**Hand-over after the visit to the rental firm**

They rent automation by the month to small factories for assembly and machine tending. They want a floor-mounted six-axis robot arm, 400 a year. Renters are often new to robots, so arms get driven into the ends of their travel at full speed. Such a crash must not cost a main structural part.

- Payload 5 kg including the gripper, its centre up to 50 mm ahead of the tool flange and 50 mm off its axis.
- Reach 702 mm, from the base's turning axis to the wrist centre.
- Every axis at least 300 degrees a second; base swing at least 150 degrees each way.
- Repeatability 0.05 mm.
- Two people carry it: 45 kg at most.
- Their stands have a level plate 250 mm square, with four M10 threads on a 196 mm square. The foot must stay on the plate; what is higher may overhang.
- Tool flange to ISO 9409-1-31.5-4-M5.
- Their control cabinets supply six servo axes at 200 V, 1,150 W of motors in all, and 24 V.
- Fifteen signal wires and two 6 mm air lines must reach the gripper end. Nothing may hang outside where a machine door can catch it.
- Two-shift work, 10,000 hours between overhauls, in dust, oil mist and coolant drips, 5 to 40 °C.
- No axis may drop when power fails. ISO 10218-1 applies to arm and cabinet together.

They will pay about 15,000 dollars without the cabinet, so our works cost should stay under 8,000.

We have our own machining, sheet metal, welding, painting and assembly. Our usual suppliers cover foundry work of all kinds, forging, moulding, extrusion, printing, gears, rubber, electronics and standard drive parts.

**Design reasoning**

**What the outstretched arm asks**

The worst static case is the arm level. The gripper's load then hangs up to 0.74 m from the shoulder axis: 5 × 9.81 × 0.74 = 36 N m. I estimate 47 N m more for the arm's own weight, so J2 holds 83 N m. J3 holds about 33 N m. At the wrist the load's centre is 139 mm from the J5 axis (130 ahead, 50 aside), which gives 6.8 N m, or 7.3 with the wrist's own weight. J6 sees 49 N × 0.05 m = 2.5 N m.

J1 carries no weight on a level plate. It has to swing about 7 kg m², half of that being payload.

**Link lengths for 702 mm**

The shoulder sits 100 mm ahead of J1 and 300 up. The upper arm is 290. The forearm runs 300 to the wrist centre, on a line 85 above the elbow axis. Reach is 100 + 290 + √(300² + 85²) = 702 mm.

The upper arm stands on one side of the shoulder and elbow. A yoke on both sides would be stiffer, but needs a second cast limb and second bearings, which the cost aim doesn't allow. The price of one side is twist: some 16 kg hangs about 113 mm off the arm's middle, or 18 N m. I therefore close the casting with a floor 5 thick and a deck 4.5 thick. At the 92 mm waist this cell has a torsion constant of about 4 × 1,400² / 42 = 187,000 mm⁴, which gives roughly 1 mrad. An open tray with the same walls, free to warp, has less than a tenth of that. The harness lies on the deck, under a cover.

**Six motors within 1,150 W**

I use 400, 400, 200 and three of 50 W, which is exactly 1,150 W. Each has an absolute encoder and a 24 V brake that holds the motor's rated torque. Strain wave reducers are dearer than planetary ones, but planetary backlash at 0.7 m would use up the 0.05 mm.

- **J1:** size 32, 80:1, 178 N m peak. With 7 kg m² it reaches 300 degrees a second in about 0.2 s. Its roller bearing takes 313 N m of tilt against about 230 with J2 at its peak.
- **J2:** size 25, 100:1. The motor's 1.27 N m gives 127 N m before losses; I rate the joint at 87, with 204 peak. Size 32 has a 138 mm flange and cannot enter the drum's 122 mm bore. The bearing takes 156 N m of tilt, and J1's peak asks 146, which is close.
- **J3:** size 20, 80:1, rated 38 N m.
- **J4:** size 17, 80:1, rated 8.9 N m. A ball bearing 80 × 100 × 10 supports the roll shaft about 115 mm ahead of the reducer's rollers, so J3's 96 N m peak becomes a side load of 0.83 kN.
- **J5 and J6:** flat units, size 17 at 80:1 and size 14 at 50:1, rated 8.5 and 4.8 N m.

At the axes' top speeds of 300 to 720 degrees a second no motor passes 6000 rpm, as long as J6 slows a little when J5's turning adds to its motor's speed.

**Keeping motors out of the wrist**

A 50 W motor is 87 mm long behind its mounting face, and the fork is 63 mm wide inside. Both wrist motors therefore lie across the forearm, 108 mm behind the pivot in belt length, and drive through 3 mm pitch belts. J5's reducer sits in one cheek and a 50 × 65 × 7 bearing in the other. J6 goes on through a pair of mitre gears. They stand before the 50:1 reducer, so their play reaches the flange divided by 50.

**Ten lines through a turning base**

A hole for the harness through J1 would push the motor aside on to another belt. Instead the motor stands on the axis, the reducer's output sits on a hollow pedestal, and the bundle rolls round that pedestal. At J2 and J3 the trunks loop round the arm's hubs; at J2 there is about 26 mm between hub and drum. At J4 the lines turn back in bights round the roll shaft, which serves ±190 degrees. A socket and two air unions come out on the forearm. Clamps and ties keep the pull off the plugs.

**Stops that are meant to be spent**

A rubber buffer pushes back harder as it closes, so for the same peak force it needs about twice the travel of metal that yields. Soft metal therefore absorbs the crash. At 376 degrees a second J1 would carry ½ × 7 × 6.56² = 150 J, and a motor that still drives adds 35, which is more than its stop takes. The cabinet therefore holds J1 to 300, which makes it ½ × 7 × 5.24² = 96 J. Its stop is a 16 mm steel pin with 34 mm between its hole and the lug: 16³/6 × 430 MPa / 34 mm = 8.6 kN, and over 19 mm that is about 160 J. J2 and J3 run steel dogs or a rib against thin sleeves, 10 mm across with a 1 mm wall. I estimate that one folds at 5.8 kN over 16 mm, 93 J, against about 92 J at J2 and 47 at J3 (84 and 41 if the load's centre is at the flange itself).

**Castings at 400 a year**

The mass limit calls for aluminium; iron with the same walls would weigh 2.7 times as much. Milling the turret from solid would start from a block of some 60 kg. Die casting needs steel cores that could not leave the hollow links, and 400 a year would not pay for thirteen dies. So the five links and eight covers are sand cast in A356. That asks for draft, mostly 1 to 2 degrees, 2 mm of stock on machined faces, and walls of 6 to 7 mm in base, turret and elbow and 3 to 5 in the covers.

The wrist body and nose are small and accurate, so they are milled from 6061. Motor adapters, roll shaft and bearing holders are turned. The bare tool flange is stainless against coolant. Plates and rings are laser cut; gaskets and clamp pads are die cut from nitrile. Steel rings under the output screws of J1 to J3 keep the heads from sinking into cast aluminium.

Each reducer output is centred by a pilot and clocked by a dowel with a diamond head. A round dowel beside a pilot would fix the distance twice.

**Foot, seals and grease**

The foot is 226 mm square. The connector box reaches 224 mm behind the axis, but starts 6 mm up and clears the plate. A V-ring closes the gap under the turret, felt rings close J2 to J4, and every cover has a gasket. All six reducers can be greased from ports or plugs.

**Building and opening it**

The drives are built as units. The turret gets its harness and both drives, is lowered over the base while the loop is laid round the pedestal, and is bolted from below. Upper arm, elbow and the finished forearm follow. Then the rest of the harness is clamped and the covers close.

The J2 motor comes out under its dome once its shaft screw is undone through the arm's hub. J3 and J4 motors come out with their adapters. The J1 motor leaves through the turret's lid, but its shaft screw is reached from under the foot, so the arm must come off its stand.

**Check against the brief**

- **Payload:** not shown at J2, where 83 of 87 N m leaves 5% on estimated weights. That moment must be worked out from the model's masses; above 87, J2 needs a larger reducer in a wider drum. The others hold it: J3 33 of 38, J4 and J5 7.3 of 8.9 and 8.5, J6 2.5 of 4.8. A longer gripper soon takes J2 over its rating.
- **Reach:** met, 702 mm.
- **Speed:** geared for 350 or more, with J1 held to 300 by the cabinet for its stop's sake; to be tested under load.
- **Base swing:** met, 170 degrees each way.
- **Repeatability:** to be tested.
- **Mass:** met, about 36 kg.
- **Stand, flange, cabinet power:** met. The flange's M5 threads are 7.5 mm deep, so a tool's screws may go in 7 at most.
- **Gripper lines, nothing outside:** missed in part. The arm's own lines are all inside, but the user's wires and air come out on the forearm, some 240 mm behind the flange. The last lengths to the gripper run outside. Would the buyer accept them in a sleeve along forearm and wrist, with the slack that J5 and J6 need and less than J6's full turn each way, or pay for a new, hollow wrist?
- **Crash:** missed with these stops. The margin at J2 is thin, and a motor that still drives at its peak adds about 35 J at J1 and 40 or more at J2. J1's pin has that to spare, with 96 + 35 = 131 of 160 J; J2's sleeves don't. While J1's pin bends, 8.6 kN × 96 mm = 830 N m slows the arm, most of it through J2's bearing, which is rated for 156 N m of tilt; that reducer may not survive. J1 needs a softer stop with more travel, for which its swing can spare up to 20 degrees each way. With the 11 in which the pin bends now, that still slows the arm with 96 J / 0.54 rad = 180 N m, so J2 needs an output bearing that takes more tilt. The sleeves' 5.8 kN also acts 36 mm outside J2's rollers and 50 outside J3's, a tilt of about 210 and 290 N m. J3 therefore needs a stronger bearing too, or stops nearer its rollers. J2 needs sleeves that take more energy. All these stops must be sized with the motor driving, and a crash test must show that both bearings live. Renewing J1's pin, or J2's forward sleeve, means parting the joint. J4 to J6 have no sacrificial stops and rely on the cabinet's limits. J5 needs one before the wrist strikes the forearm, and J4 before its lines tear. Both must give up some swing for it: at 135 degrees the wrist is already within 4 mm of the forearm, and J4's 380 degrees in all leave no place for a fixed stop.
- **Power failure:** met while the belts are whole, as the J5 and J6 brakes hold through them. The arm asks 83 / 100 = 0.83 N m of the brake on J2's motor. One of just that torque would leave nothing for wear, so it is ordered with 1.27 N m, the motor's rated torque. Both belts are renewed at each overhaul, as a torn one drops the wrist.
- **10,000 hours:** missed with these bends. Some trunks and air tubes bend to about 2.6 diameters, where I want three even in still runs. Lines that flex commonly need 7.5 or more, and J4's bights give 6 mm lines a radius of 30 mm, which is 5. All these runs must be laid out anew, clear of the drives at every pose, before the life test. The reducers' life at working load and speed is still to be worked out.
- **Dust, mist and drips:** missed at J5, and to be tested elsewhere. Felt will soak up coolant if it is splashed often; lip seals must then replace it. J5's reducer output faces the open fork with no seal in the model, and needs one.
- **5 to 40 °C:** not shown. The motors' heat inside closed castings at 40, and the grease's drag at 5, must be calculated.
- **ISO 10218-1:** to be assessed with the cabinet.
- **Cost:** not costed. Sand castings, the one-sided arm and stock drive units serve it, but only a priced parts list can show whether it stays under 8,000 dollars.

The model below doesn't have the new stops, the stronger bearings, J5's seal, the last lengths of the gripper lines or the wider bends yet. The stops, the bearings, the seal, J2's holding moment, the buyer's answer on the gripper lines and the wider bends hold up its release.

design.py (build123d, millimetres) builds the pieces and their assembly, and ends with product, the parts list, where each made piece names the folder of its shop programs. Its other words: bodies: what moves as one, the first standing still; joins: how the copies of a body hold; joints: a tree, each at 0 in the pose drawn; couples: gears, screws, belts and cables; cables: drawn only; order: each copy with the way it comes from, and how far; show: about six seconds of the product at work; stands: false if it is held, hung or bolted down; mounted: what a wall, door or bench holds; carries: the load of its use; yearly: how many are made in a year; spec: the ratings, loads, sizes and flows of such a product; drives: what moves each axis; tools: tool points with their payload; unit: two parts of one bought reducer or screw. Part 1 of 5:

FILE: design.py
"""Six-axis industrial robot arm, 5 kg payload, 702 mm reach."""

import math
from functools import cache

from build123d import *


# ---- Axes
SHOULDER_X, SHOULDER_Z = 100, 300  # J2 ahead of J1, and above the mounting face
ARM_LENGTH = 290  # J2 to J3
ROLL_Z = 85  # J4 above J3
FOREARM_LENGTH = 300  # J3 to the wrist centre
WRIST_LENGTH = 80  # wrist centre to the tool flange
POSE = {"J1": 33, "J2": 24, "J3": -1.5, "J4": 29, "J5": -24, "J6": 0}
RANGE = {"J1": (-170, 170), "J2": (-65, 150), "J3": (-190, 70), "J4": (-190, 190), "J5": (-135, 135), "J6": (-360, 360)}

# ---- Shop sizes
DRAFT = 1.2  # on cast walls, degrees
STOCK = 2  # on cast faces that are machined
LEAD = 0.5  # lead-in chamfer of seats and spigots
PLAY, WIDE_PLAY = 0.03, 0.1  # off the diameter of a spigot, and of a wide one that is milled or enters a casting
GRIP, SMALL_GRIP = 0.02, 0.01  # off the diameter of a bearing's seat
JOURNAL = 0.006  # on to the diameter of a shaft under a bearing, k5
FLOAT = 0.02  # on to the diameter of a seat in which a bearing's outer ring slides
GASKET, GASKET_GAP = 1, 0.8  # as cut, and as squeezed
FELT, FELT_GAP = 3, 2.5  # dust rings of J2 to J4, as cut and as squeezed
WALL, COVER_WALL = 7, 3.5
# ISO metric screws: pitch, clearance hole, ISO 4762 head, key
METRIC = {3: (0.5, 3.4, 5.5, 2.5), 4: (0.7, 4.5, 7, 3), 5: (0.8, 5.5, 8.5, 4), 6: (1, 6.6, 10, 5), 8: (1.25, 9, 13, 6), 10: (1.5, 11, 16, 8), 12: (1.75, 13.5, 18, 10)}
UP, DOWN, LEFT, RIGHT, FORE, AFT = (0, 0, 1), (0, 0, -1), (0, 1, 0), (0, -1, 0), (1, 0, 0), (-1, 0, 0)
ORIGIN = (0, 0, 0)
CUT = Mode.SUBTRACT


def polar(radius, angles, centre=(0, 0)):
    return [(centre[0] + radius * math.cos(math.radians(a)), centre[1] + radius * math.sin(math.radians(a))) for a in angles]


def bolt_circle(diameter, count, start=0, centre=(0, 0)):
    return polar(diameter / 2, [start + 360 * k / count for k in range(count)], centre)


def rounded_box(u0, u1, v0, v1, radius):
    """An outline is a list of (u, v, radius), anticlockwise, with a band laid round; a negative radius is a hollow."""
    return [(u1 - radius, v0 + radius, radius), (u1 - radius, v1 - radius, radius), (u0 + radius, v1 - radius, radius), (u0 + radius, v0 + radius, radius)]


def both(spots):
    """Spots and their mirror images in v."""
    return [(u, s * v) for u, v in spots for s in ((1, -1) if v else (1,))]


def abreast(spots):
    """Spots and their mirror images in u."""
    return [(s * u, v) for u, v in spots for s in (1, -1)]


# ---- Drives
# AC servo motors: frame, flange, pilot, pilot height, bolt circle, screw, screws, shaft, shaft length, stator, brake and encoder lengths, grams
MOTORS = {
    400: dict(frame=60, flange=6.5, pilot=50, rise=3, pcd=70, screw=4, count=4, shaft=14, reach=30, stator=64, brake=32, encoder=18, grams=1500),
    200: dict(frame=60, flange=6.5, pilot=50, rise=3, pcd=70, screw=4, count=4, shaft=14, reach=30, stator=47, brake=32, encoder=18, grams=1100),
    50: dict(frame=40, flange=5.5, pilot=30, rise=2.5, pcd=46, screw=3, count=2, shaft=8, reach=20, stator=40, brake=31, encoder=16, grams=530),
}
# Housed strain wave units with a crossed roller output bearing. pin is the dowel that clocks the output: diameter, length, radius, angle.
# Size 32 bears a tilt of 313 N m, and J2's peak with the arm's weight asks 230; size 25 bears 156, and J1's peak leaves 146 after its own rotor.
REDUCERS = {
    32: dict(flange=138, thick=12, length=57, body=113, spigot=90, pcd=125, count=12, screw=6, out=84, out_pcd=55, out_count=8, out_screw=10, pin=(6, 14, 35, 22.5), bore=26, ring=24, motor=400, adapter=23, grams=3200),
    25: dict(flange=107, thick=10, length=46, body=86, spigot=67, pcd=96, count=8, screw=5, out=66, out_pcd=42, out_count=8, out_screw=8, pin=(5, 12, 27, 22.5), bore=20, ring=19, motor=400, adapter=16, grams=1500),
    20: dict(flange=93, thick=10, length=38, body=72, spigot=56, pcd=82, count=8, screw=5, out=54, out_pcd=32, out_count=8, out_screw=6, pin=(4, 8, 21.5, 22.5), bore=14, ring=15, motor=200, adapter=16, grams=980),
    17: dict(flange=79, thick=8, length=34, body=63, spigot=48, pcd=71, count=8, screw=4, out=46, out_pcd=27, out_count=6, out_screw=5, pin=(4, 8, 17, 30), bore=10, ring=13, motor=50, adapter=12, grams=680),
}
FLAT_REDUCERS = {
    17: dict(body=62, thick=17, length=23, pcd=56, count=8, start=0, out=44, out_pcd=27, out_screw=4, out_angles=range(60, 360, 60), pin=(3, 8, 15.5, 90), bore=10, ring=13, grams=410),
    14: dict(body=55, thick=14, length=19, pcd=49, count=6, start=30, out=36, out_pcd=14, out_screw=3, out_angles=range(30, 360, 60), pin=(3, 8, 13, 0), bore=8, ring=11, grams=260),
}
# Each dowel has a diamond head, which clocks its flange and leaves the centring to the pilot: land and waist as shares of the diameter, and what comes off the diameter
DIAMOND_LAND, DIAMOND_WAIST, DIAMOND_PLAY = 0.2, 0.7, 0.02
DOWEL_GRIP = 0.015  # on to the diameter of its shank, p6 in an H7 hole
WATTS = {"J1": 400, "J2": 400, "J3": 200, "J4": 50, "J5": 50, "J6": 50}
SIZES = {"J1": 32, "J2": 25, "J3": 20, "J4": 17}
RATIOS = {"J1": 80, "J2": 100, "J3": 80, "J4": 80, "J5": 80, "J6": 50}  # no motor passes 6000 rpm at its axis's top speed
HUB_RINGS, HUB_RING = {32: (34, 74), 25: (24, 56), 20: (16, 44)}, 4  # steel rings that keep the output screws' heads from sinking into the cast hubs
HUB_PLUGS = {32: 12, 25: 12, 20: 6}  # grease goes in through the arm's hubs; the screws that hold the J1 and J2 motors' shafts pass the larger ones
VENTS = {25: polar(35, [90]), 20: polar(33, [90]), 17: polar(23, (90, 270))}  # grease ports beside each motor; J4 has inlet and outlet here
VENT, VENT_WAY, VENT_SLANT = (4, 5), 3, 35  # their plug, and the slanted way from each to the gears
J1_PORTS, GREASE_FITTING, GREASE_TUBE = polar(36.5, (0, 90)), (6, 5, 9, 15), 4  # in the J1 adapter; thread, its length, body, height
J1_BEARING, J1_BEARING_Z, J1_SEAL, J1_CIRCLIP = (25, 37, 7), -16, (28, 35, 4), (23.9, 1.2)  # 6805, DIN 471: they hold the J1 wave generator while the motor is out
J1_BEARING_GAP = 0.5  # its outer ring floats, as the motor's shaft locates the wave generator
REDUCER_RISE = 3  # height of a unit's input spigot
SPIGOT, LOW_SPIGOT = 2.5, 2  # height of the pilots that enter the output flanges
ADAPTER_NECK, ADAPTER_FLANGE = 84, 8  # the J1 and J2 adapters are centred by their necks
MOTOR_SEALS = {14: (24, 6), 8: (16, 4)}  # by shaft: outside, width
FLAT_DEPTH = {14: 1.5, 8: 1, 6: 0.5}  # by shaft
O_RING = 1.5
J1_Z, J2_Y, J3_Y, J4_X, J5_Y, J6_X = 146, 20, 12, -47, 40, 50  # input face of each reducer

# ---- Stops, 1 to 2 degrees beyond each range. Each takes an overrun at top speed with 5 kg by yielding, J2's only if its motor no longer drives, and is renewed after it
J1_PIN, J1_PIN_GRIP, J1_PIN_Z, J1_PIN_BOSS = 16, 0.04, (104, 152, 190), 14  # its tip, and the mouth and floor of its hole; it bends at 8.6 kN, and takes 160 J in 19 mm
J1_STOP_R, J1_PIN_ANGLE, J1_LUG, J1_LUG_Z = 96, 213, (91, 14), (85, 118)  # the base's lug lies opposite the pin at zero; its tip's radius, its width
CRUSH_SLEEVE, CRUSH_WALL, CRUSH_FLOOR, CRUSH_THREAD = (10, 28), 1, 3, (3, 6.5)  # J2 and J3: it folds at 5.8 kN over 16 mm, 93 J against J2's 92 and J3's 47
STOP_Y, STOP_LUG, STOP_MARGIN = 91, (14, 15), 2  # the sleeves' axes, length and width of the lugs that they stand on, degrees beyond the range
INNER_STOP_R, INNER_STOP_ANGLE, INNER_STOP_Y = 58, 12, (83, 94)  # J2's forward sleeve rides on the arm's hub, inside the drum: radius of its ends, angle of its middle, where the ribs overlap
ZERO_PIN, SMALL_ZERO_PIN, ZERO_DEPTH = 5, 3, 5  # reamed holes for the pins that set each axis to zero

# ---- Base
FOOT, FOOT_THICK, FOOT_CORNER = 226, 14, 15
ANCHORS, ANCHOR_HOLE = both([(98, 98), (-98, 98)]), 12
ANCHOR_BOLT, ANCHOR_WASHER = 30, (10.5, 20, 2)  # M10
BENCH_Z = ANCHOR_BOLT - ANCHOR_WASHER[2] - FOOT_THICK  # the foot lies on a bench at this height, and the bolts go into it; the bench is left out
FOOT_DOWELS = [(-70, 103), (-70, -103)]
BASE_R, BASE_RIM_R, BASE_RIM_Z, BASE_NECK_R, BASE_TOP = 115, 119, (112, 122), 113, 128
BASE_LUGS, BASE_LUG_R, BASE_LUG_WIDTH = (0, 60, 120, 240, 300), 124, 18
BASE_FLOOR = 13
BOX_X, BOX_Y, BOX_Z = -224, 85, (6, 116)
BOX_WINDOW = rounded_box(-68, 68, 17, 104, 6)
BOX_EARTH = (-189, 20)  # thread for the installer's earth wire
BOX_SCREWS = abreast([(76, 20), (76, 61), (76, 102)])
PEDESTAL_R, PEDESTAL_PLATE = (53, 46), 16
PEDESTAL_Z = J1_Z - REDUCERS[32]["length"]
INDEX_X, INDEX_Z, J1_ZERO_X = -180, 128, -158  # boss for the zeroing plug; a pin drops through the turret's pointer into it
PLATE_THICK = 4
PLATE_OUTLINE = rounded_box(-83, 83, 8, 114, 6)
# Heavy-duty connectors of size 10B for power and 6B for encoders, so that neither hood fits the other's socket: place, cut-out, screws, body
SOCKETS = {"Harness": ((18, 84), 65, 83, 73), "Encoder": ((-28, 38), 52, 70, 60)}
SOCKET_WIDTHS = (35, 32, 43)  # the same three across, for both sizes
BASE_USER_SOCKET, BASE_UNIONS, EARTH = (-49, 84), [(54, 31), (31, 31)], (58, 51)
BOARD, BOARD_X, BOARD_AT, BOARD_HOLES = (76, 30, 1.6), -128, (-28, 86), [(-34, -5), (34, -5)]  # on two bosses under the box's roof
BOARD_PLUG, CELL_AT, HOLDER_PEGS = (28, 9), (0, -5), (23.24, 6, 2.64)  # Keystone 2460 holder for an AA cell
CLAMP_SPAN, CLAMP_BAR, CLAMP_SPACER, PAD_GRIP = 58, (68, 10, 2), (4.5, 8), 0.8  # harness clamps: a bar on two spacers squeezes a rubber pad on to the lines
BASE_CLAMP, BASE_CLAMP_RISE, BASE_PAD_FLOOR = (-55, 16, 52), 30, 7  # on a buttress of the pedestal, facing the box's window
BASE_EARTH, BASE_EARTH_Z = (-30, 78), 26
RISER_X, RISER_POST, TIES_Z = -80, (-67.5, 2, 5.5), (184, 194)  # where the harness rises into the turret, and the post that it is tied to
# The harness, line by line: diameter, and its place across and above the middle of the bundle
BUNDLE = {"air 1": (6, -12.5, -2), "power": (10, -4.5, -3.5), "user": (6, 0.8, 2.6), "encoder": (9, 5.1, -4), "air 2": (6, 12.7, -3.5),
          "J1 encoder": (5, -13, 3.8), "J1 power": (7, -7, 4.8), "earth": (2.5, 3.4, 6.6), "J2 power": (7, 7.6, 3.8), "J2 encoder": (5, 13.7, 2.3)}
BUNDLE_WIDE, BUNDLE_THICK = 32, 17
ARM_ROW = {"air 1": -19.5, "power": -9.5, "user": 0.5, "encoder": 10, "air 2": 19.5}  # side by side in the upper arm

# ---- Turret
SKIRT_R, SKIRT_Z = 137, 129
SKIRT = [(SKIRT_R, SKIRT_Z), (SKIRT_R - 1, 152, 13), (113, 164, 30), (66, 184), (0, 184), (0, SKIRT_Z)]
UNDER_SKIRT = [(116, 120), (116, 136), (129, 136, 3), (129, 146, 4), (110, 156, 20), (84, 168, 5), (76, 168, 2), (73, J1_Z + ADAPTER_FLANGE - STOCK), (0, J1_Z + ADAPTER_FLANGE - STOCK), (0, 120)]
TURRET_Y, TURRET_FLOOR = 72, 168
TURRET_PLAN = [(3, 0, 110), (76, 50, 22), (-76, 50, 22), (-3, 0, 110), (-76, -50, 22), (76, -50, 22)]
TURRET_BACK_Z, TURRET_KNEE_X, SLOPE = 284, -62, 24  # the top is level behind the knee, and slopes up to the drum
LID_AT, LID_SIZE, LID_THICK, LID_RISE = 54, (96, 104), 3, 1.5  # middle of the lid, up the slope from the knee
LID_SCREWS = both([(41, 45), (-41, 45)])
LID_WINDOW = (80, 76)  # the J1 motor comes out through it
PADS_X, PADS_Z, PAD_R, PAD_RISE = (-31, -62), (189, 229), 8, 3
SIDE_PORTS, SIDE_PORT_Y = [(2, 196), (2, 231)], 83  # J1's grease goes in at one and comes out at the other
POINTER_X, POINTER_Z = -168, (132, 143)
DRUM_R, DRUM_FLARE_R, DOME_Y, JOINT_Y = 67, 73, -98, 99.5  # both drums end at JOINT_Y
DRUM_WALL_THICK = 14
DRUM_LUGS, DRUM_LUG_Y = [(-54, 40, 9), (-133, 58, 24)], 82  # angle, length, height
LUG_THREADS, RIM_HOLE_ANGLE, DRUM_SCREW_Y = polar(89, (-137.5, -128.5)), 72, -40
SHOULDER_DOME_Y, SHOULDER_FACE_R, SHOULDER_SEAT_Y = -125, 57, -109
SHOULDER_SCREWS = bolt_circle(120, 4)
SHOULDER_BOSS_R = 4.5  # inside the drum, round the dome's threads

# ---- Upper arm
ARM_Y, ARM_RIM_Y, ARM_COVER_Y = 102, 128, 144
ARM_FLOOR, ARM_DECK = 5, (118.5, 123)  # floor and deck close the casting to a box from hub to hub, 19,000 N m/rad in twist; the harness lies on the deck
ARM_OUTLINE = [(0, 0, 71), (127, 122, -80), (286, 184, -240), (0, ARM_LENGTH, 62), (-286, 184, -240), (-127, 122, -80)]
DOG_PADS, DOG_Y, ZERO_HOLES = [(74.3, 93), (198, 225.7)], 100.5, {25: (40, 72), 20: (36, 234)}
ARM_SCREWS = abreast([(42, -45), (53, 42), (39, 102), (39, 189), (52, 275), (21, 341)])
HUBS = {25: (0, 35, 29), 20: (ARM_LENGTH, 29, 23)}  # by reducer: height, outer and inner radius
HUB_PLATE = {25: 14, 20: 12}
ARM_LIPS, FELT_SEATS = {25: 66, 20: 56}, {25: 70.9, 20: 61.9}  # labyrinth lips, and the flats round them that carry the dust rings
DOGS_R, DOG, DOG_SCREWS = {25: 81.5, 20: 71.5}, (32, 14, 21), (-7, 7)
DOG_LEAN, DOG_KEY, DOG_HEADS = 15, 4, 5.5  # its ends meet the sleeves squarely, and its foot sits in a pocket
ARM_CLAMPS, ARM_CLAMP_RISE, ARM_EARTH = (118, 172), 12, (30, 90)

# ---- Elbow
BARREL_R, BARREL_X, ELBOW_BACK_X, ELBOW_WALL = 57, 100, -78, 6
# sections along the barrel: x, the crown's centre, and the lower corners' y, z and radius
ELBOW_ROWS = [(-80, 91, 34, 11, 22), (-46, 92, 34, 11, 22), (-12, 92, 32, 15, 22), (22, 92, 23, 33, 23), (56, 91, 12, 50, 24), (90, 87, 7, 53, 24)]
REAR_END = (82, 32, 13, 22)  # the rear cover's last section
ELBOW_DRUM = [(0, 0, 62), (-43, 54, 14)]  # the bulge clears the motor's plugs
ELBOW_NECK_R, ELBOW_FLARE_R = 57, 63
ELBOW_DOME_Y, ELBOW_FACE_Y, ELBOW_FACE_R, ELBOW_SEAT_Y = -86, -110, 50, -98
ELBOW_DOME_SCREWS = bolt_circle(109, 4, 72)
J3_WALL, J4_WALL = 12, 10
REAR_X, REAR_SEAT_X, REAR_SCREWS = -155, -86, abreast([(48, 104), (45, -1)])
LAMP_X, LAMP_Z = -118, 141
LAMP_WALL, LAMP_SHANK = 8, 14
TOP_BOSSES = [(69, 154, 8), (6, 154, 8), (-62, 152, 6)]  # x, top, thread
SIDE_PLUGS = [(-10, 85), (-68, 52)]
HATCH = [(80, 126, 10), (12, 126, 10), (12, 106, 10), (52, 68, 12), (76, 70, 14)]
HATCH_Y, HATCH_COVER_Y, HATCH_SCREWS = 59, 69, [(72, 130), (12, 130), (83, 100), (13, 100)]
ROLL_BEARING, ROLL_BEARING_GAP = (80, 100, 10), 1.5  # 6816; its outer ring floats in an H7 seat, as the reducer locates the shaft
ROLL_TUBE, ROLL_FOOT, ROLL_WEB_X, ROLL_RECESS = (44, 37), 8, (82, 88), 70
ROLL_FLANGE_D, ROLL_FLANGE_X = 112, (BARREL_X + FELT_GAP, 110)
ROLL_SLOTS = [(28.5, middle, 30, 12) for middle in (0, 180)]  # harness ways through the web, with broad spokes between them
TIE_POST_R, TIE_POST_ANGLES, TIE_X, ROLL_TIE_X = 38.5, (323, 217), -15, 73  # both ends of the J4 loops
J4_SPARE = 20  # degrees left in the short leg of the wrist leads' bight at the end of the roll
LEADS_TURN = TIE_POST_ANGLES[1] + (POSE["J4"] - RANGE["J4"][0]) / 2 + J4_SPARE  # where that bight begins; it rolls half as far as the joint
# From tie post to bight, as x, angle, radius, lean and dive: the wrist leads keep clear of the J3 drive, and tube, user cable and tube pass outside their bight
LEADS_LEG = [(14, 252, 34.5, 92, 0.25), (7, 292, 32, 108, 0.05)]
USER_LEGS = [[(8, 362, 38.5, 96, 0.05), (1, 423, 37.5, 96, 0.1)], [(14, 356, 41, 86, -0.05), (4, 422, 43, 100, 0)], [(12, 337, 47, 79, -0.05), (-1, 399, 48, 96, -0.1)]]
ROLL_SCREW_SPREAD = 9  # degrees between the forearm's screws; the outer heads clear its cast top and bottom by 1
ROLL_SCREWS = polar(52, [row + k * ROLL_SCREW_SPREAD for row in (90, 270) for k in (-1, 0, 1)])
ROLL_PIN, ROLL_ZERO_ANGLE, ROLL_ZERO_X = (4, 8, 52, 64), 315, (93, 106)  # the forearm's dowel; a two-pin gauge spans the joint at zero
TRUNK_POST, TRUNK_TIE_X = (31.5, 19, 5), -75  # both trunks are tied to it

# ---- Forearm
FORE_FLANGE_R, FORE_FLANGE_X = 58, 117
FORE_OUTLINE = [(FOREARM_LENGTH, 0, 43), (215, 27, 20), (121, 40, 7), (121, -40, 7), (215, -27, 20)]
FORE_Y, FORK_Y, CHEEK_Y, FORE_WALL = 42, 31.5, 35, 5
CROTCH = [(350, -60), (350, 60), (219, 60), (221, 30, 12), (252, 0, 8), (221, -30, 12), (219, -60)]
POST_X = (158, 170)
FORE_REAR_SCREWS, PORT_SCREWS, FORE_FRONT_SCREWS = both([(123, 39)]), both([(150, 40)]), both([(243, 39), (337, 0)])
FORE_RIM = FORE_Y + GASKET_GAP
FORE_COVER_Y, BULGE_Y, FORE_COVER_WALL, FORE_SEAT_Y = 56, 67, 3, 48
LONG_BULGE_X, SHORT_BULGE_X, PORT_X = (116, 218), (168.5, 230), (116, 167.5)
USER_SOCKET, AIR_PORTS = (140, -19), [(130, 12), (153, 12)]
BELT_PITCH, BELT_TEETH, BELT_WIDTH, PULLEY_TEETH = 3, 96, 6, 24  # HTD 288-3M
BELT_CENTRES = BELT_PITCH * (BELT_TEETH - PULLEY_TEETH) / 2
WRIST_MOTOR_Z = 20.5  # J5 above, J6 below
WRIST_MOTOR_X = FOREARM_LENGTH - math.sqrt(BELT_CENTRES**2 - WRIST_MOTOR_Z**2)
MOTOR_PLATE, MOTOR_PLATE_SLOTS = (69, 38, 3), both([(29.5, 11), (-29.5, 11)])
PLATE_SCREW, PLATE_WASHER = (3, 8), (7, 0.5)  # ISO 10644: a captive washer bridges each slot
PULLEY_Y, PULLEY_WIDTH, PULLEY_WEB = 41.5, 10.5, 1.5
PULLEY_RELIEF, PULLEY_GAP = 32, 1.5  # milled into each cover's cast inside, over the wrist pulley
CHEEK_BOSS_R, CHEEK_BOSS_Y = 35.5, 18
CHEEK_BEARING, CHEEK_BEARING_Y = (50, 65, 7), -32.5  # 6810; its outer ring floats, as the reducer locates the wrist
J5_ZERO_Y = (-37, -20)  # holes in the tops of cheek and wrist for a two-pin gauge

# ---- Wrist
WRIST_R, WRIST_Y, WRIST_BLOCK_X = 31, 30, (37, 47)
WRIST_HUB_R, WRIST_HUB_Y, WRIST_FLOOR_Y, WRIST_BORE = 21, 16, 12, 35
WRIST_SIDE_Y, WRIST_STEP_X = -28, 44  # what passes between the cheeks is 2.5 narrower than their cast gap
WRIST_PLUG_AT, J6_ZERO_AT = (6, -4), (55, 18)  # grease ports above and below the mitre gears; the gauge on the flange's pin finds this hole in the nose
NOSE_R, NOSE_X, NOSE_SQUARE_X, NOSE_SCREWS = 29.5, 73.5, 62, both([(24, 25), (-24, 25)])
NOSE_SEAL = (40, 48, 4)
GEAR_MODULE, GEAR_TEETH, GEAR_BACK, GEAR_BORE = 1, 20, 20, 6  # stock mitre gears
SHAFT_BEARING, SHAFT_BEARINGS_AT, SHAFT_END = (8, 16, 5), (22, 36.5), 47  # 688, measured from the wrist centre
SHAFT_SPACER = (8.1, 10.4, SHAFT_BEARINGS_AT[1] - SHAFT_BEARINGS_AT[0] - SHAFT_BEARING[2])  # the end screw clamps it between the inner rings
WAVE_WASHER, GEAR_SHIM = (12.8, 15.6, 0.2, 0.9), (6, 12, 0.5)  # 20 N on the far outer ring, which floats; DIN 988, chosen to set the mesh
J5_BEARINGS = {"outer": ((8, 16, 5), -1), "inner": ((6, 13, 5), 12)}  # 688 and 686 on the J5 input shaft, and their heights in the unit
TRUNNION_SCREWS, CARRIER_D, CARRIER_PILOT = bolt_circle(42, 4, 45), 26, 38
TOOL_D, TOOL_PCD, TOOL_PIN, TOOL_BORE = 40, 31.5, 5, 20  # pilot, threads, pin hole and centring bore of ISO 9409-1-31.5-4-M5
TOOL_BORE_DEPTH = 7.5  # 4.5 of it is clear above the heads of the flange's own screws
TOOL_THREAD = (5, 7.5, 9)  # size, depth tapped and drilled; blind, as the flange's back lies behind the nose seal
PLUG_BLOCK, PLUG_BLOCK_SCREWS = (38, 32, 60), (-15, 15)
ELBOW_BLOCK_Z = 16


# ---- Modelling helpers; each works on the part that is being built
def spot(way, level, uv=(0, 0)):
    """The point at level along an axis, with uv on the other two: (y, z), (x, z) or (x, y)."""
    return (level, *uv) if way[0] else (uv[0], level, uv[1]) if way[1] else (*uv, level)


def spots(way, level, uvs):
    return [spot(way, level, uv) for uv in uvs]


def frame(at, way):
    """A plane through at that faces way; its x is the link's x wherever it can be."""
    return Plane(at, x_dir=LEFT if abs(way[0]) > 0.99 else Vector(FORE) - Vector(way) * way[0], z_dir=way)


def across(way, level):
    return Plane.YZ.offset(level) if way[0] else Plane.XZ.offset(-level) if way[1] else Plane.XY.offset(level)


def band(circles, inset=0):
    """The face inside an outline."""
    circles = [(Vector(u, v), r - inset) for u, v, r in circles]
    if len(circles) == 1:
        return Face(Wire.make_circle(circles[0][1], Plane(circles[0][0])))
    runs = []
    for (a, ra), (b, rb) in zip(circles, circles[1:] + circles[:1]):
        turn = math.atan2(b.Y - a.Y, b.X - a.X) - math.acos((ra - rb) / (b - a).length)
        out = Vector(math.cos(turn), math.sin(turn))
        runs.append((a + out * ra, b + out * rb))
    edges = []
    for (start, end), (following, _) in zip(runs, runs[1:] + runs[:1]):
        edges += [Edge.make_line(start, end), Edge.make_tangent_arc(end, end - start, following)]
    return Face(Wire(edges))


def polygon(corners):
    """The face inside corners (u, v) or (u, v, radius)."""
    face = Face(Wire.make_polygon([c[:2] for c in corners]))
    for u, v, radius in (c for c in corners if len(c) == 3):
        face = face.fillet_2d(radius, [face.vertices().sort_by_distance((u, v, 0))[0]])
    return face


def arc_slot(radius, middle, half, width):
    with BuildSketch(mode=Mode.PRIVATE) as slot:
        SlotArc(Edge.make_three_point_arc(*polar(radius, (middle - half, middle, middle + half))), width)
    return slot.face()


def laid(face, way, level):
    """A face laid across an axis, looking along way."""
    face = across(way, level) * face
    return face if face.normal_at().dot(Vector(way)) > 0 else -face


def slab(face, way, start, end, taper=0, edge=0, mode=Mode.ADD):
    """Extrudes a face from start to end along an axis, with draft, and rounds the far edge."""
    way = tuple(abs(c) * (1 if end > start else -1) for c in way)
    with BuildPart(mode=Mode.PRIVATE) as tool:
        extrude(laid(face, way, start), abs(end - start), dir=way, taper=taper)
        if edge:
            fillet(tool.faces().sort_by(Axis(ORIGIN, way))[-1].edges(), edge)
    add(tool.part, mode=mode)


def spin(profile, at=ORIGIN, way=UP, mode=Mode.ADD):
    """Revolves (radius, height) corners about way, at one point or at a list of them."""
    solid = Solid.revolve(Plane.XZ * polygon(profile), 360, Axis.Z)
    add([frame(p, way).location * solid for p in (at if isinstance(at, list) else [at])], mode=mode)


def posts(way, uvs, radius, start, end, taper=0, mode=Mode.ADD):
    """Round bosses along an axis, from start to end."""
    way, high = tuple(abs(c) * (1 if end > start else -1) for c in way), abs(end - start)
    spin([(0, 0), (radius, 0), (radius - high * math.tan(math.radians(taper)), high), (0, high)], spots(way, start, uvs), way, mode)


def blend(part, radius, *near):
    """Fillets the chains of edges that run past the given points."""
    fillet([part.edges().sort_by_distance(p)[0] for p in near], radius)


# ---- Machined features; way points out of the metal. Each is noted in MACHINED, so that the programs follow the model.
MACHINED = []


def faced(way, level, region, high=12):
    """Takes off all that stands above level, within a region (u0, u1, v0, v1)."""
    MACHINED.append(dict(kind="face", way=way, at=[spot(way, level)], region=region))
    u0, u1, v0, v1 = region
    slab(polygon([(u0, v0), (u1, v0), (u1, v1), (u0, v1)]), way, level, level + high * sum(way), mode=CUT)


def bored(at, way, d, depth, cored=0, island=0, fit=False, lead=0):
    """A round pocket; cored is the hole that is there already, island a spigot that it leaves."""
    MACHINED.append(dict(kind="bore", way=way, at=at if isinstance(at, list) else [at], d=d, depth=depth, cored=cored, island=island, fit=fit, lead=lead))
    mouth = [(d / 2, -lead), (d / 2 + lead, 0)] if lead else [(d / 2, 0)]
    spin([(island / 2, -depth), (d / 2, -depth), *mouth, (island / 2, 0)], at, way, CUT)


def piloted(at, way, d, pilot):
    """A seat of diameter d for an output flange, with a chamfered pilot standing in its middle."""
    MACHINED.append(dict(kind="pilot", way=way, at=[at], d=d, pilot=pilot))
    spin([(pilot / 2, 0), (d / 2, 0), (d / 2, 8), (0, 8), (0, SPIGOT), (pilot / 2 - LEAD, SPIGOT), (pilot / 2, SPIGOT - LEAD)], at, way, CUT)


def pocketed(face, way, top, floor):
    MACHINED.append(dict(kind="pocket", way=way, at=[spot(way, top)], face=laid(face, way, top), depth=abs(top - floor)))
    slab(face, way, top, floor, mode=CUT)


def outward(outline, uv):
    """The way from a spot to the nearest edge of an outline."""
    inside, edge = Vertex(*uv, 0).closest_points(band(outline).outer_wire())
    return tuple((edge - inside).normalized())[:2]


def tongue(uv, out, radius):
    """A round spot, drawn out past the edge."""
    return band([(*uv, radius), (uv[0] + 12 * out[0], uv[1] + 12 * out[1], radius)])


def notched(outline, uvs, way, d, top, floor):
    """Seats for screw heads that open to the edge."""
    for uv in uvs:
        out = outward(outline, uv)
        MACHINED.append(dict(kind="notch", way=way, at=[spot(way, top, uv)], out=spot(way, 0, out), d=d, depth=abs(top - floor)))
        slab(tongue(uv, out, d / 2), way, top, floor, mode=CUT)


def screw_bosses(outline, uvs, way, radius, start, end):
    """Leaves bosses in a cover's room, each tied to the wall."""
    for uv in uvs:
        slab(tongue(uv, outward(outline, uv), radius), way, start, end, taper=2, mode=CUT)


def drill_point(d, angle=140):
    return d / 2 / math.tan(math.radians(angle / 2))


def drilled(at, way, d, depth, reamed=False, pilot_angle=118):
    MACHINED.append(dict(kind="ream" if reamed else "drill", way=way, at=at, d=d, depth=depth, pilot_angle=pilot_angle))
    pilot = [(d / 2 - 0.1, -depth), (d / 2 - 0.1, -depth - 1), (0, -depth - 1 - drill_point(d - 0.2, pilot_angle))] if reamed else [(0, -depth - drill_point(d))]
    spin([(0, 0), (d / 2, 0), (d / 2, -depth), *pilot], at, way, CUT)


def cleared(at, way, screw, depth):
    drilled(at, way, METRIC[screw][1], depth + 0.5)


def tapped(at, way, screw, depth, deep=0):
    """A thread at its major diameter; the tap drill goes three pitches deeper, or on to deep."""
    pitch = METRIC[screw][0]
    core, deep = screw - pitch, deep or depth + 3 * pitch
    MACHINED.append(dict(kind="tap", way=way, at=at, d=screw, depth=depth, pitch=pitch, core=core, deep=deep))
    spin([(0, 0), (screw / 2, 0), (screw / 2, -depth), (core / 2, -depth), (core / 2, -deep), (0, -deep - drill_point(core))], at, way, CUT)


def pin_spot(pin):
    return polar(pin[2], [pin[3]])[0]


def dowel_hole(pin, at, way, depth=0, **drill):
    """In a face that an output flange lies on; way is the reducer's axis, toward its output."""
    drilled([tuple(frame(at, way).from_local_coords(pin_spot(pin)))], tuple(-c for c in way), pin[0], depth or pin[1] / 2, reamed=True, **drill)


def flange_holes(size, centre=(0, 0)):
    """They straddle the motor's sides."""
    r = REDUCERS[size]
    return bolt_circle(r["pcd"], r["count"], 180 / r["count"], centre)


def output_holes(size, centre=(0, 0)):
    r = REDUCERS[size]
    return bolt_circle(r["out_pcd"], r["out_count"], 0, centre)


def motor_holes(watts):
    m = MOTORS[watts]
    return bolt_circle(m["pcd"], m["count"], 45)


def moved(uvs, centre):
    return [(u + centre[0], v + centre[1]) for u, v in uvs]


def hollowed(outside, room):
    with BuildPart() as casting:
        add(outside)
        add(room, mode=CUT)
    return casting.part


SHOULDER, ROLL, WRIST = (SHOULDER_X, SHOULDER_Z), (0, ROLL_Z), (FOREARM_LENGTH, 0)
LID_PLANE = Plane((TURRET_KNEE_X, 0, TURRET_BACK_Z)).rotated((0, -SLOPE, 0)).location * Pos(LID_AT, 0, LID_RISE)
LID_UP = tuple(Plane(LID_PLANE).z_dir)
BASE_CLAMP_SCREWS = [(BASE_CLAMP[1], BASE_CLAMP[2] + side * CLAMP_SPAN / 2) for side in (1, -1)]
BOARD_SCREWS, J1_PIN_AT = moved(BOARD_HOLES, BOARD_AT), polar(J1_STOP_R, [J1_PIN_ANGLE])
ARM_CLAMP_SCREWS = abreast([(CLAMP_SPAN / 2, z) for z in ARM_CLAMPS])


def on_lid(uvs, high=0):
    return [tuple((LID_PLANE * Pos(u, v, high)).position) for u, v in uvs]


def radial(angle):
    """The way out of a drum that lies along y."""
    return (math.cos(math.radians(angle)), 0, math.sin(math.radians(angle)))


def round_drum(angle, radius, y, centre=(0, 0)):
    return spot(LEFT, y, polar(radius, [angle], centre)[0])


def dog_outline(grow=0):
    """Its narrow side, at low v, looks toward the joint's axis."""
    (length, width, _), lean, corner = DOG, math.radians(DOG_LEAN), 3
    ends = [(length / 2 - (width / 2 - v) * math.tan(lean) - corner / math.cos(lean), v) for v in (corner - width / 2, width / 2 - corner)]
    return band([(*uv, corner) for uv in ends + [(-u, v) for u, v in ends[::-1]]], -grow)


def stop_seats(size, ends, centre=(0, 0)):
    """The foot and the heading of the sleeve that a dog meets beyond each end of its swing; ends are the dog's least and greatest angle."""
    lean, seats = math.radians(DOG_LEAN), []
    ahead = DOG[0] / 2 - DOG[1] / 2 * math.tan(lean) + CRUSH_SLEEVE[1] * math.cos(lean)
    out = DOGS_R[size] - CRUSH_SLEEVE[1] * math.sin(lean)
    for end, side in zip(ends, (-1, 1)):
        angle = end + side * STOP_MARGIN
        foot = round_drum(angle + side * math.degrees(math.atan2(ahead, out)), math.hypot(ahead, out), STOP_Y, centre)
        seats.append((foot, radial(angle - side * (90 - DOG_LEAN)), side))
    return seats


J2_STOPS = stop_seats(25, [90 - end for end in RANGE["J2"][::-1]], SHOULDER)[1:]
J3_STOPS = stop_seats(20, [end - 90 for end in RANGE["J3"]])


def stop_lugs(seats):
    """Each lug's face is square to its sleeve, and its root lies in the drum's wall."""
    top, (length, width) = CRUSH_SLEEVE[0] / 2 + 1, STOP_LUG
    for (x, _, z), (u, _, v), side in seats:
        lug = polygon([(0, -side * 19), (0, side * top, 1), (-length, side * top, 4), (-length - 6, -side * 28)])
        slab(Pos(x, z) * lug.rotate(Axis.Z, math.degrees(math.atan2(v, u))), LEFT, STOP_Y - width / 2, STOP_Y + width / 2)


def by_inner_stop(turn=0):
    """A flat place in the middle of the inner sleeve, with the arm turned forward; u runs to its tip, and v away from J2."""
    return Rot(0, 0, INNER_STOP_ANGLE - turn - 90) * Pos(0, math.sqrt(INNER_STOP_R**2 - CRUSH_SLEEVE[1] ** 2 / 4))


def inner_seat():
    """Foot and heading of the inner sleeve; it stands square on the drafted face of its rib."""
    y, draft = sum(INNER_STOP_Y) / 2, math.radians(DRAFT)
    foot = (by_inner_stop() * Pos(-CRUSH_SLEEVE[1] / 2 - (ARM_Y - y) * math.tan(draft), 0)).position
    return (foot.X, y, foot.Y), spot(LEFT, -math.sin(draft), polar(math.cos(draft), [INNER_STOP_ANGLE - 90])[0]), 0


def crossed_pin_angle(size):
    """At zero, a pin that stands out of the drum at this angle touches the pin in the upper arm."""
    x, z = moved([ZERO_HOLES[size]], (0, -HUBS[size][0]))[0]
    return math.degrees(math.atan2(z, x) - math.copysign(math.asin(ZERO_PIN / math.hypot(x, z)), z))


# ---- Base
@cache
def base_outside():
    (low, high), deck, foot = BASE_RIM_Z, FOOT_THICK + STOCK, rounded_box(-FOOT / 2, FOOT / 2, -FOOT / 2, FOOT / 2, FOOT_CORNER)
    with BuildPart() as cove:  # from the drum into the foot's corners
        spin([(100, deck - 1), (BASE_R + 9, deck - 1), (BASE_R + 0.5, deck + 1, 7), (BASE_R - 1, deck + 10), (100, deck + 10)])
        slab(band(foot, 2.5), UP, deck - 1, deck + 10, taper=2, mode=Mode.INTERSECT)
    with BuildPart() as base:
        plan = band(rounded_box(BOX_X - 2 * STOCK, -40, -BOX_Y - 1, BOX_Y + 1, 5))
        slab(plan, UP, *BOX_Z, taper=DRAFT, edge=2.5)
        spin([(0, BOX_Z[0]), (BASE_R, BOX_Z[0]), (BASE_NECK_R, low - 4, 4), (BASE_RIM_R, low, 2), (BASE_RIM_R, high), (BASE_NECK_R + 1.5, high + STOCK),
              (BASE_NECK_R + 1.5, BASE_TOP + STOCK), (0, BASE_TOP + STOCK)])
        fillet([e for e in base.edges(Select.NEW) if e.bounding_box().max.Z > BOX_Z[0] + 1], 4)
        slab(band(foot), UP, BOX_Z[0], deck, taper=2, edge=2)
        slab(band(foot), UP, BOX_Z[0], -STOCK, taper=2)
        add(cove.part)
        for angle in BASE_LUGS:
            lug = band(rounded_box(BASE_R - 6, BASE_LUG_R, -BASE_LUG_WIDTH / 2, BASE_LUG_WIDTH / 2, 3)).rotate(Axis.Z, angle)
            slab(lug, UP, high - 0.5, low + 1, taper=2)
        slab(band([(INDEX_X, 0, 9), (J1_ZERO_X, 0, 7)]), UP, BOX_Z[1] - 2, INDEX_Z + STOCK, taper=3)
    return base.part


@cache
def base_room():
    foot, top = PEDESTAL_R
    inner, crown = BASE_NECK_R - WALL, PEDESTAL_Z + SPIGOT + STOCK
    with BuildPart() as room:
        spin([(foot, BASE_FLOOR, 5), (inner + 1, BASE_FLOOR, 5), (inner, BASE_TOP + 20), (0, BASE_TOP + 20), (0, crown), (15, crown), (17, PEDESTAL_Z + STOCK), (top, PEDESTAL_Z + STOCK, 2)])
        slab(band(rounded_box(-BOX_Y + WALL, BOX_Y - WALL, BOX_Z[0] + WALL, BOX_Z[1] - WALL, 5)), FORE, BOX_X + 13, -62)
        slab(band(BOX_WINDOW), FORE, BOX_X + 14, BOX_X - 25)
        slab(band(rounded_box(J1_LUG[0], inner + 4, -J1_LUG[1] / 2, J1_LUG[1] / 2, 2)).rotate(Axis.Z, J1_PIN_ANGLE - 180), UP, *J1_LUG_Z, mode=CUT)
        slab(band(rounded_box(BASE_CLAMP[0], -38, BASE_CLAMP[1] - 7, BASE_CLAMP[1] + 7, 2)), UP, BASE_FLOOR - 1, BASE_CLAMP_SCREWS[0][1] + 5, mode=CUT)
        posts(UP, [BASE_EARTH], 6, BASE_FLOOR - 1, BASE_EARTH_Z, taper=3, mode=CUT)
        posts(LEFT, [BOX_EARTH], 6, BOX_Y, BOX_Y - WALL - 6, mode=CUT)
        for y, z in BOARD_SCREWS:
            slab(band([(y, z, 4.5), (y, BOX_Z[1] - WALL, 5.5)]), FORE, BOARD_X, BOARD_X + 11, mode=CUT)
    return room.part


@cache
def pedestal_room():
    foot, top = PEDESTAL_R
    under = PEDESTAL_Z - PEDESTAL_PLATE - STOCK
    with BuildPart() as room:
        spin([(0, -25), (foot - 7, -25), (foot - 8, 0), (top - 7, under, 2), (0, under)])
    return room.part


@cache
def make_base():
    reducer = REDUCERS[32]
    with BuildPart() as base:
        add(hollowed(base_outside(), [base_room(), pedestal_room()]))
        faced(DOWN, 0, (-FOOT / 2 - 1, FOOT / 2 + 1, -FOOT / 2 - 1, FOOT / 2 + 1), 5)
        bored((0, 0, PEDESTAL_Z - PEDESTAL_PLATE - 4), DOWN, HUB_RINGS[32][1] + 2, 4)
        drilled(spots(DOWN, 0, FOOT_DOWELS), DOWN, 6, FOOT_THICK + 3, reamed=True)
        drilled(spots(DOWN, 0, ANCHORS), DOWN, ANCHOR_HOLE, FOOT_THICK + 3)
        faced(UP, BASE_TOP, (INDEX_X - 12, BASE_R + 2, -BASE_R - 2, BASE_R + 2))
        bored((0, 0, BASE_TOP), UP, 2 * BASE_LUG_R + 4, BASE_TOP - BASE_RIM_Z[1], island=2 * BASE_NECK_R)
        piloted((0, 0, PEDESTAL_Z), UP, 2 * PEDESTAL_R[1] + 4, reducer["bore"] - PLAY)
        cleared(spots(UP, PEDESTAL_Z, output_holes(32)), UP, reducer["out_screw"], PEDESTAL_PLATE)
        dowel_hole(reducer["pin"], (0, 0, PEDESTAL_Z), DOWN)
        tapped([(0, 0, PEDESTAL_Z + SPIGOT)], UP, HUB_PLUGS[32], SPIGOT + PEDESTAL_PLATE + 2.5 * METRIC[HUB_PLUGS[32]][0])
        bored(spots(UP, FOOT_THICK + 2, ANCHORS), UP, 22, 2)
        tapped([(INDEX_X, 0, INDEX_Z)], UP, 6, 9)
        drilled([(J1_ZERO_X, 0, INDEX_Z)], UP, ZERO_PIN, 2 * ZERO_DEPTH, reamed=True)
        tapped([(*BASE_EARTH, BASE_EARTH_Z)], UP, 4, 9)
        faced(AFT, BOX_X, (-BOX_Y - 2, BOX_Y + 2, BOX_Z[0] - 1, BOX_Z[1] + 1))
        tapped(spots(AFT, BOX_X, BOX_SCREWS), AFT, 4, 8.5)
        tapped(spots(AFT, BASE_CLAMP[0], BASE_CLAMP_SCREWS), AFT, 4, 9.5)
        tapped(spots(AFT, BOARD_X, BOARD_SCREWS), AFT, 3, 6)
        tapped([spot(LEFT, BOX_Y + 1, BOX_EARTH)], LEFT, 4, 8)
    return base.part


# ---- Turret
def turret_body(inset):
    """The upright box of the turret, with its sloping top."""
    rise = math.tan(math.radians(SLOPE))
    top, knee = TURRET_BACK_Z - inset, TURRET_KNEE_X + inset * rise / 2
    with BuildPart() as body:
        slab(band(TURRET_PLAN, inset), UP, 150, 400)
        slab(polygon([(-130, top), (knee, top, 40), (130, top + (130 - knee) * rise), (130, 410), (-130, 410)]), LEFT, -100, 100, mode=CUT)
        fillet([e for e in body.edges() if e.bounding_box().min.Z > top - 1 and e.bounding_box().size.Y < 2 * (TURRET_Y - inset) - 30], 11 - inset)
    return body.part


@cache
def turret_outside():
    with BuildPart() as turret:
        spin([(r, z - STOCK * (z == SKIRT_Z), *rest) for r, z, *rest in SKIRT])
        add(turret_body(0))
        blend(turret, 10, (0, TURRET_Y, 181))
        spin([(0, DOME_Y - STOCK), (DRUM_R - 1, DOME_Y - STOCK), (DRUM_R + 1, 0), (DRUM_R, 52, 60), (DRUM_FLARE_R, 84, 30), (DRUM_FLARE_R, JOINT_Y + STOCK), (0, JOINT_Y + STOCK)],
             spot(LEFT, 0, SHOULDER), LEFT)
        fillet(turret.edges(Select.NEW), 6)
        for angle, length, high in DRUM_LUGS:
            lug = band(rounded_box(DRUM_R - 5, DRUM_FLARE_R + high, -length / 2, length / 2, 4)).rotate(Axis.Z, angle)
            slab(Pos(*SHOULDER) * lug, LEFT, TURRET_Y - 4, DRUM_LUG_Y, taper=2, edge=2)
        stop_lugs(J2_STOPS)
        for side in (1, -1):
            for x in PADS_X:
                slab(band([(x, z, PAD_R) for z in PADS_Z]), LEFT, side * (TURRET_Y - 1), side * (TURRET_Y + PAD_RISE), taper=8)
        spin([(0, 0), (12, 0), (11, 5, 1.5), (8, 5), (7, SIDE_PORT_Y - TURRET_Y + 1), (0, SIDE_PORT_Y - TURRET_Y + 1)], spots(RIGHT, 1 - TURRET_Y, SIDE_PORTS), RIGHT)
        slab(band([(POINTER_X + 6, 0, 6), (-SKIRT_R + 6, 0, 14)]), UP, *POINTER_Z, edge=2)
        with BuildSketch(Plane(LID_PLANE).offset(-LID_RISE - 2)):
            RectangleRounded(LID_SIZE[0], LID_SIZE[1], 7)
        extrude(amount=LID_RISE + 2 + STOCK)
    return turret.part

@cache
def turret_room():
    wall = J2_Y - ADAPTER_FLANGE + STOCK, J2_Y - ADAPTER_FLANGE - DRUM_WALL_THICK
    inner = DRUM_R - 6
    with BuildPart() as room:
        add(turret_body(WALL))
        spin([(0, 140), (SKIRT_R, 140), (113, 164), (84, 177, 5), (76, 177, 5), (69, TURRET_FLOOR, 5), (0, TURRET_FLOOR)], mode=CUT)
        spin([(0, DOME_Y - 25), (inner - 1, DOME_Y - 25), (inner - 1, DOME_Y), (inner, 0), (inner, 54, 50), (DRUM_FLARE_R - 8, 84, 30), (DRUM_FLARE_R - 8, JOINT_Y + 25), (0, JOINT_Y + 25)],
             spot(LEFT, 0, SHOULDER), LEFT)
        spin([(ADAPTER_NECK / 2 - STOCK, wall[0]), (DRUM_R - 3, wall[0]), (DRUM_R - 3, wall[1]), (ADAPTER_NECK / 2 - STOCK, wall[1])], spot(LEFT, 0, SHOULDER), LEFT, CUT)
        posts(LEFT, moved(SHOULDER_SCREWS, SHOULDER), SHOULDER_BOSS_R, DOME_Y - STOCK, DOME_Y + 16, mode=CUT)
        rib = Pos(CRUSH_SLEEVE[1] / 2, 0) * polygon([(0, -3, 1), (14, -7.5, 3), (16, 4), (0, 12)])  # the J2 drive passes inside it
        slab(Pos(*SHOULDER) * by_inner_stop(RANGE["J2"][1] + STOP_MARGIN) * rib, LEFT, INNER_STOP_Y[0] - 5, INNER_STOP_Y[1], mode=CUT)
        spin([(0, 0), (5.5, 0), (5.5, 13), (0, 13)], on_lid(LID_SCREWS, -14), LID_UP, CUT)
        with BuildSketch(Plane(LID_PLANE).offset(-14)):
            RectangleRounded(*LID_WINDOW, 8)
        extrude(amount=30)
        spin(UNDER_SKIRT)
        posts(UP, [(0, 0)], ADAPTER_NECK / 2 - STOCK, 140, TURRET_FLOOR + 5)
        slab(band([(RISER_X - 1, -14, 11), (RISER_X - 1, 14, 11)]), UP, 150, 190)  # harness way
        posts(UP, [RISER_POST[:2]], RISER_POST[2], TURRET_FLOOR - 1, TIES_Z[1] + 9, mode=CUT)
        posts(UP, J1_PIN_AT, J1_PIN_BOSS, J1_PIN_Z[1] - STOCK, J1_PIN_Z[2] + 8, mode=CUT)
    return room.part


DRUM_SCREW = (SHOULDER_X, DRUM_SCREW_Y, SHOULDER_Z + DRUM_R + 0.3)


@cache
def make_turret():
    seat_z, seat_y, flange = J1_Z + ADAPTER_FLANGE, J2_Y - ADAPTER_FLANGE, REDUCERS[25]["flange"]
    with BuildPart() as turret:
        add(hollowed(turret_outside(), turret_room()))
        faced(DOWN, SKIRT_Z, (-SKIRT_R - 1, SKIRT_R + 1, -SKIRT_R - 1, SKIRT_R + 1))
        bored((0, 0, seat_z - 3), DOWN, REDUCERS[32]["flange"] + 4, 3, cored=76)
        bored((0, 0, seat_z), DOWN, ADAPTER_NECK, TURRET_FLOOR - seat_z + 1, cored=80, fit=True, lead=LEAD)
        tapped(spots(DOWN, seat_z, flange_holes(32)), DOWN, 6, 12)
        bored(spots(DOWN, J1_PIN_Z[1] - STOCK, J1_PIN_AT), DOWN, 2 * J1_PIN_BOSS + 1, STOCK)
        drilled(spots(DOWN, J1_PIN_Z[1], J1_PIN_AT), DOWN, J1_PIN, J1_PIN_Z[2] - J1_PIN_Z[1], reamed=True)
        drilled([(J1_ZERO_X, 0, POINTER_Z[0])], DOWN, ZERO_PIN, POINTER_Z[1] - POINTER_Z[0] + 1, reamed=True)
        reach = DRUM_FLARE_R + 1
        faced(LEFT, JOINT_Y, (SHOULDER_X - reach, SHOULDER_X + reach, SHOULDER_Z - reach, SHOULDER_Z + reach))
        bored(spot(LEFT, JOINT_Y, SHOULDER), LEFT, 2 * ARM_LIPS[25] + 1, 5, cored=130, lead=LEAD)
        bored(spot(LEFT, seat_y + 3, SHOULDER), LEFT, flange + 2, 3, cored=76)
        bored(spot(LEFT, seat_y, SHOULDER), LEFT, ADAPTER_NECK, DRUM_WALL_THICK + 1, cored=80, fit=True, lead=LEAD)
        tapped(spots(LEFT, seat_y, flange_holes(25, SHOULDER)), LEFT, 5, DRUM_WALL_THICK + 2)
        faced(RIGHT, DOME_Y, (SHOULDER_X - reach, SHOULDER_X + reach, SHOULDER_Z - reach, SHOULDER_Z + reach))
        tapped(spots(RIGHT, DOME_Y, moved(SHOULDER_SCREWS, SHOULDER)), RIGHT, 4, 10.5)
        for way in (LEFT, RIGHT):
            tapped(spots(way, way[1] * (TURRET_Y + PAD_RISE), [(x, z) for x in PADS_X for z in PADS_Z]), way, 5, 6)
        tapped(spots(RIGHT, -SIDE_PORT_Y, SIDE_PORTS), RIGHT, 6, SIDE_PORT_Y - TURRET_Y + WALL + 2)
        tapped(spots(LEFT, DRUM_LUG_Y, moved(LUG_THREADS, SHOULDER)), LEFT, 5, 7)
        MACHINED.append(dict(kind="pad", way=LID_UP, at=on_lid([(0, 0)]), size=LID_SIZE))
        with BuildSketch(Plane(LID_PLANE)):
            Rectangle(LID_SIZE[0] + 1, LID_SIZE[1] + 1)
        extrude(amount=STOCK + 1, mode=CUT)
        tapped(on_lid(LID_SCREWS), LID_UP, 4, 8)
        for foot, way, _ in J2_STOPS:
            tapped([foot], way, *CRUSH_THREAD)
        for angle in (crossed_pin_angle(25), RIM_HOLE_ANGLE):
            drilled([round_drum(angle, DRUM_FLARE_R, STOP_Y, SHOULDER)], radial(angle), ZERO_PIN, ZERO_DEPTH, reamed=True)
        tapped([DRUM_SCREW], UP, 4, 8.5)
    return turret.part


def finish_cover(way, rim, outline, screws, screw, seat, top, start=None):
    """Mills a cover's rim, and drills and notches it for its screws; way points from the rim to the crown."""
    back, box = tuple(-c for c in way), band(outline, -3).bounding_box()
    faced(back, rim, (start or box.min.X, box.max.X, box.min.Y, box.max.Y))
    cleared(spots(back, rim, screws), back, screw, abs(seat - rim))
    notched(outline, screws, way, 2 * screw + 2, top, seat)


SHOULDER_RIM, SHOULDER_OUTLINE = DOME_Y - GASKET_GAP, [(0, 0, DRUM_R)]


@cache
def shoulder_dome_casting():
    """As for every cover: the outside, and the room that a core leaves in it."""
    with BuildPart() as room:
        face = SHOULDER_DOME_Y + COVER_WALL
        spin([(0, SHOULDER_RIM + STOCK), (DRUM_R - 5.5, SHOULDER_RIM + STOCK), (DRUM_R - 6.5, -114, 8), (SHOULDER_FACE_R - 0.5, face, 3), (0, face)], way=LEFT)
        screw_bosses(SHOULDER_OUTLINE, SHOULDER_SCREWS, LEFT, 8, SHOULDER_DOME_Y, SHOULDER_RIM + 6)
    with BuildPart() as dome:
        spin([(0, SHOULDER_RIM + STOCK), (DRUM_R - 1, SHOULDER_RIM + STOCK), (DRUM_R - 2, -115, 12), (SHOULDER_FACE_R + 1.5, SHOULDER_DOME_Y, 4), (0, SHOULDER_DOME_Y)], way=LEFT)
    return dome.part, room.part


@cache
def make_shoulder_dome():
    with BuildPart() as dome:
        add(hollowed(*shoulder_dome_casting()))
        finish_cover(RIGHT, SHOULDER_RIM, SHOULDER_OUTLINE, SHOULDER_SCREWS, 4, SHOULDER_SEAT_Y, SHOULDER_DOME_Y)
    return dome.part


# ---- Upper arm
ARM_PARTING = ARM_Y + WALL
ARM_EARTH_Y = ARM_DECK[1] + 1
HUB_FACES = {25: J2_Y + REDUCERS[25]["length"], 20: J3_Y + REDUCERS[20]["length"]}
ARM_WINDOWS = {25: (50, 90, 28, 22), 20: (43.5, 270, 30, 21)}  # radius, middle, half angle, width
DECK_WINDOWS = [rounded_box(-31, 31, 38, 69, 8), rounded_box(-28, 28, 230, 257, 8)]
DOGS = {25: Pos(0, DOGS_R[25]), 20: Pos(0, ARM_LENGTH - DOGS_R[20]) * Rot(0, 0, 180)}
DOG_FOOT_Y = DOG_Y + DOG_KEY


@cache
def arm_outside():
    with BuildPart() as arm:
        slab(band(ARM_OUTLINE), LEFT, ARM_PARTING, ARM_RIM_Y + STOCK, taper=DRAFT)
        slab(band(ARM_OUTLINE), LEFT, ARM_PARTING, ARM_Y, taper=12, edge=5)
        for low, high in DOG_PADS:
            slab(band(rounded_box(-29, 29, low, high, 3)), LEFT, ARM_Y + 1, DOG_Y, taper=10)
        for size, (z, outer, inner) in HUBS.items():
            face, lip = HUB_FACES[size], ARM_LIPS[size]
            posts(LEFT, [(0, z)], FELT_SEATS[size], ARM_PARTING, ARM_Y, taper=DRAFT)
            spin([(0, face - SPIGOT - STOCK), (11.5, face - SPIGOT - STOCK), (13, face - STOCK), (outer - 0.5, face - STOCK, 2), (outer + 1, ARM_Y - 5, 3), (lip + 1.5, ARM_Y - 5), (lip + 2, ARM_Y + 5), (0, ARM_Y + 5)], (0, 0, z), LEFT)
        rib = Pos(-CRUSH_SLEEVE[1] / 2, 0) * polygon([(0, -28), (0, 5.5, 1), (-9, 3, 10), (-16, -1.5, 3), (-10, -32)])
        slab(by_inner_stop() * rib, LEFT, ARM_Y, INNER_STOP_Y[0], taper=DRAFT)
    return arm.part


@cache
def arm_room():
    floor, (under, deck) = ARM_Y + ARM_FLOOR, ARM_DECK
    with BuildPart() as room:
        slab(band(ARM_OUTLINE, 6), LEFT, ARM_RIM_Y + STOCK, floor, taper=2, edge=3)
        slab(band(rounded_box(-80, 80, 0, ARM_LENGTH, 1)) - [band(window) for window in DECK_WINDOWS], LEFT, under, deck, mode=CUT)
        screw_bosses(ARM_OUTLINE, ARM_SCREWS, LEFT, 6.5, ARM_Y, ARM_RIM_Y + 5)
        posts(LEFT, [*ARM_CLAMP_SCREWS, *ZERO_HOLES.values()], 5, ARM_Y, deck, mode=CUT)
        posts(LEFT, [ARM_EARTH], 6, ARM_Y, ARM_EARTH_Y + STOCK, mode=CUT)
        for size, (z, outer, inner) in HUBS.items():
            slab(DOGS[size] * band(rounded_box(-20, 20, -11, 11, 6)), LEFT, ARM_Y, deck, mode=CUT)
            posts(LEFT, [(0, z)], outer, ARM_Y, deck, mode=CUT)
            plate = HUB_FACES[size] + HUB_PLATE[size] + STOCK
            spin([(0, plate), (inner - 0.5, plate, 1.5), (inner + 0.5, deck + 1), (0, deck + 1)], (0, 0, z), LEFT)
            slab(Pos(0, z) * arc_slot(*ARM_WINDOWS[size]), LEFT, floor + 4, ARM_Y - 5, taper=2)  # harness way
    return room.part


@cache
def make_upper_arm():
    with BuildPart() as arm:
        add(hollowed(arm_outside(), arm_room()))
        faced(LEFT, ARM_RIM_Y, (-73, 73, -73, ARM_LENGTH + 65))
        tapped(spots(LEFT, ARM_RIM_Y, ARM_SCREWS), LEFT, 4, 10)
        bored(spot(LEFT, ARM_EARTH_Y + STOCK, ARM_EARTH), LEFT, 12, STOCK)
        tapped([spot(LEFT, ARM_EARTH_Y, ARM_EARTH)], LEFT, 4, 9)
        tapped(spots(LEFT, ARM_DECK[1], ARM_CLAMP_SCREWS), LEFT, 4, 12.5)
        for size, (z, outer, inner) in HUBS.items():
            reducer, face = REDUCERS[size], HUB_FACES[size]
            bored((0, face + HUB_PLATE[size] + 4, z), LEFT, HUB_RINGS[size][1] + 1, 4)
            piloted((0, face, z), RIGHT, 2 * outer + 2, reducer["bore"] - PLAY)
            bored((0, ARM_Y - 6, z), RIGHT, 2 * ARM_LIPS[size] + 16, 6, island=2 * ARM_LIPS[size])
            cleared(spots(RIGHT, face, output_holes(size, (0, z))), RIGHT, reducer["out_screw"], HUB_PLATE[size])
            dowel_hole(reducer["pin"], (0, face, z), LEFT)
            tapped([(0, face - SPIGOT, z)], RIGHT, HUB_PLUGS[size], SPIGOT + HUB_PLATE[size] + 2.5 * METRIC[HUB_PLUGS[size]][0])
            pocketed(DOGS[size] * dog_outline(WIDE_PLAY / 2), RIGHT, DOG_Y, DOG_FOOT_Y)
        tapped(spots(RIGHT, DOG_FOOT_Y, [(x, dog.position.Y) for dog in DOGS.values() for x in DOG_SCREWS]), RIGHT, 5, 11)
        foot, way, _ = inner_seat()
        tapped([foot], way, *CRUSH_THREAD)
        drilled(spots(RIGHT, ARM_Y, ZERO_HOLES.values()), RIGHT, ZERO_PIN, ZERO_DEPTH, reamed=True)
    return arm.part


ARM_COVER_RIM, ARM_SEAT_Y = ARM_RIM_Y + GASKET_GAP, ARM_RIM_Y + 8
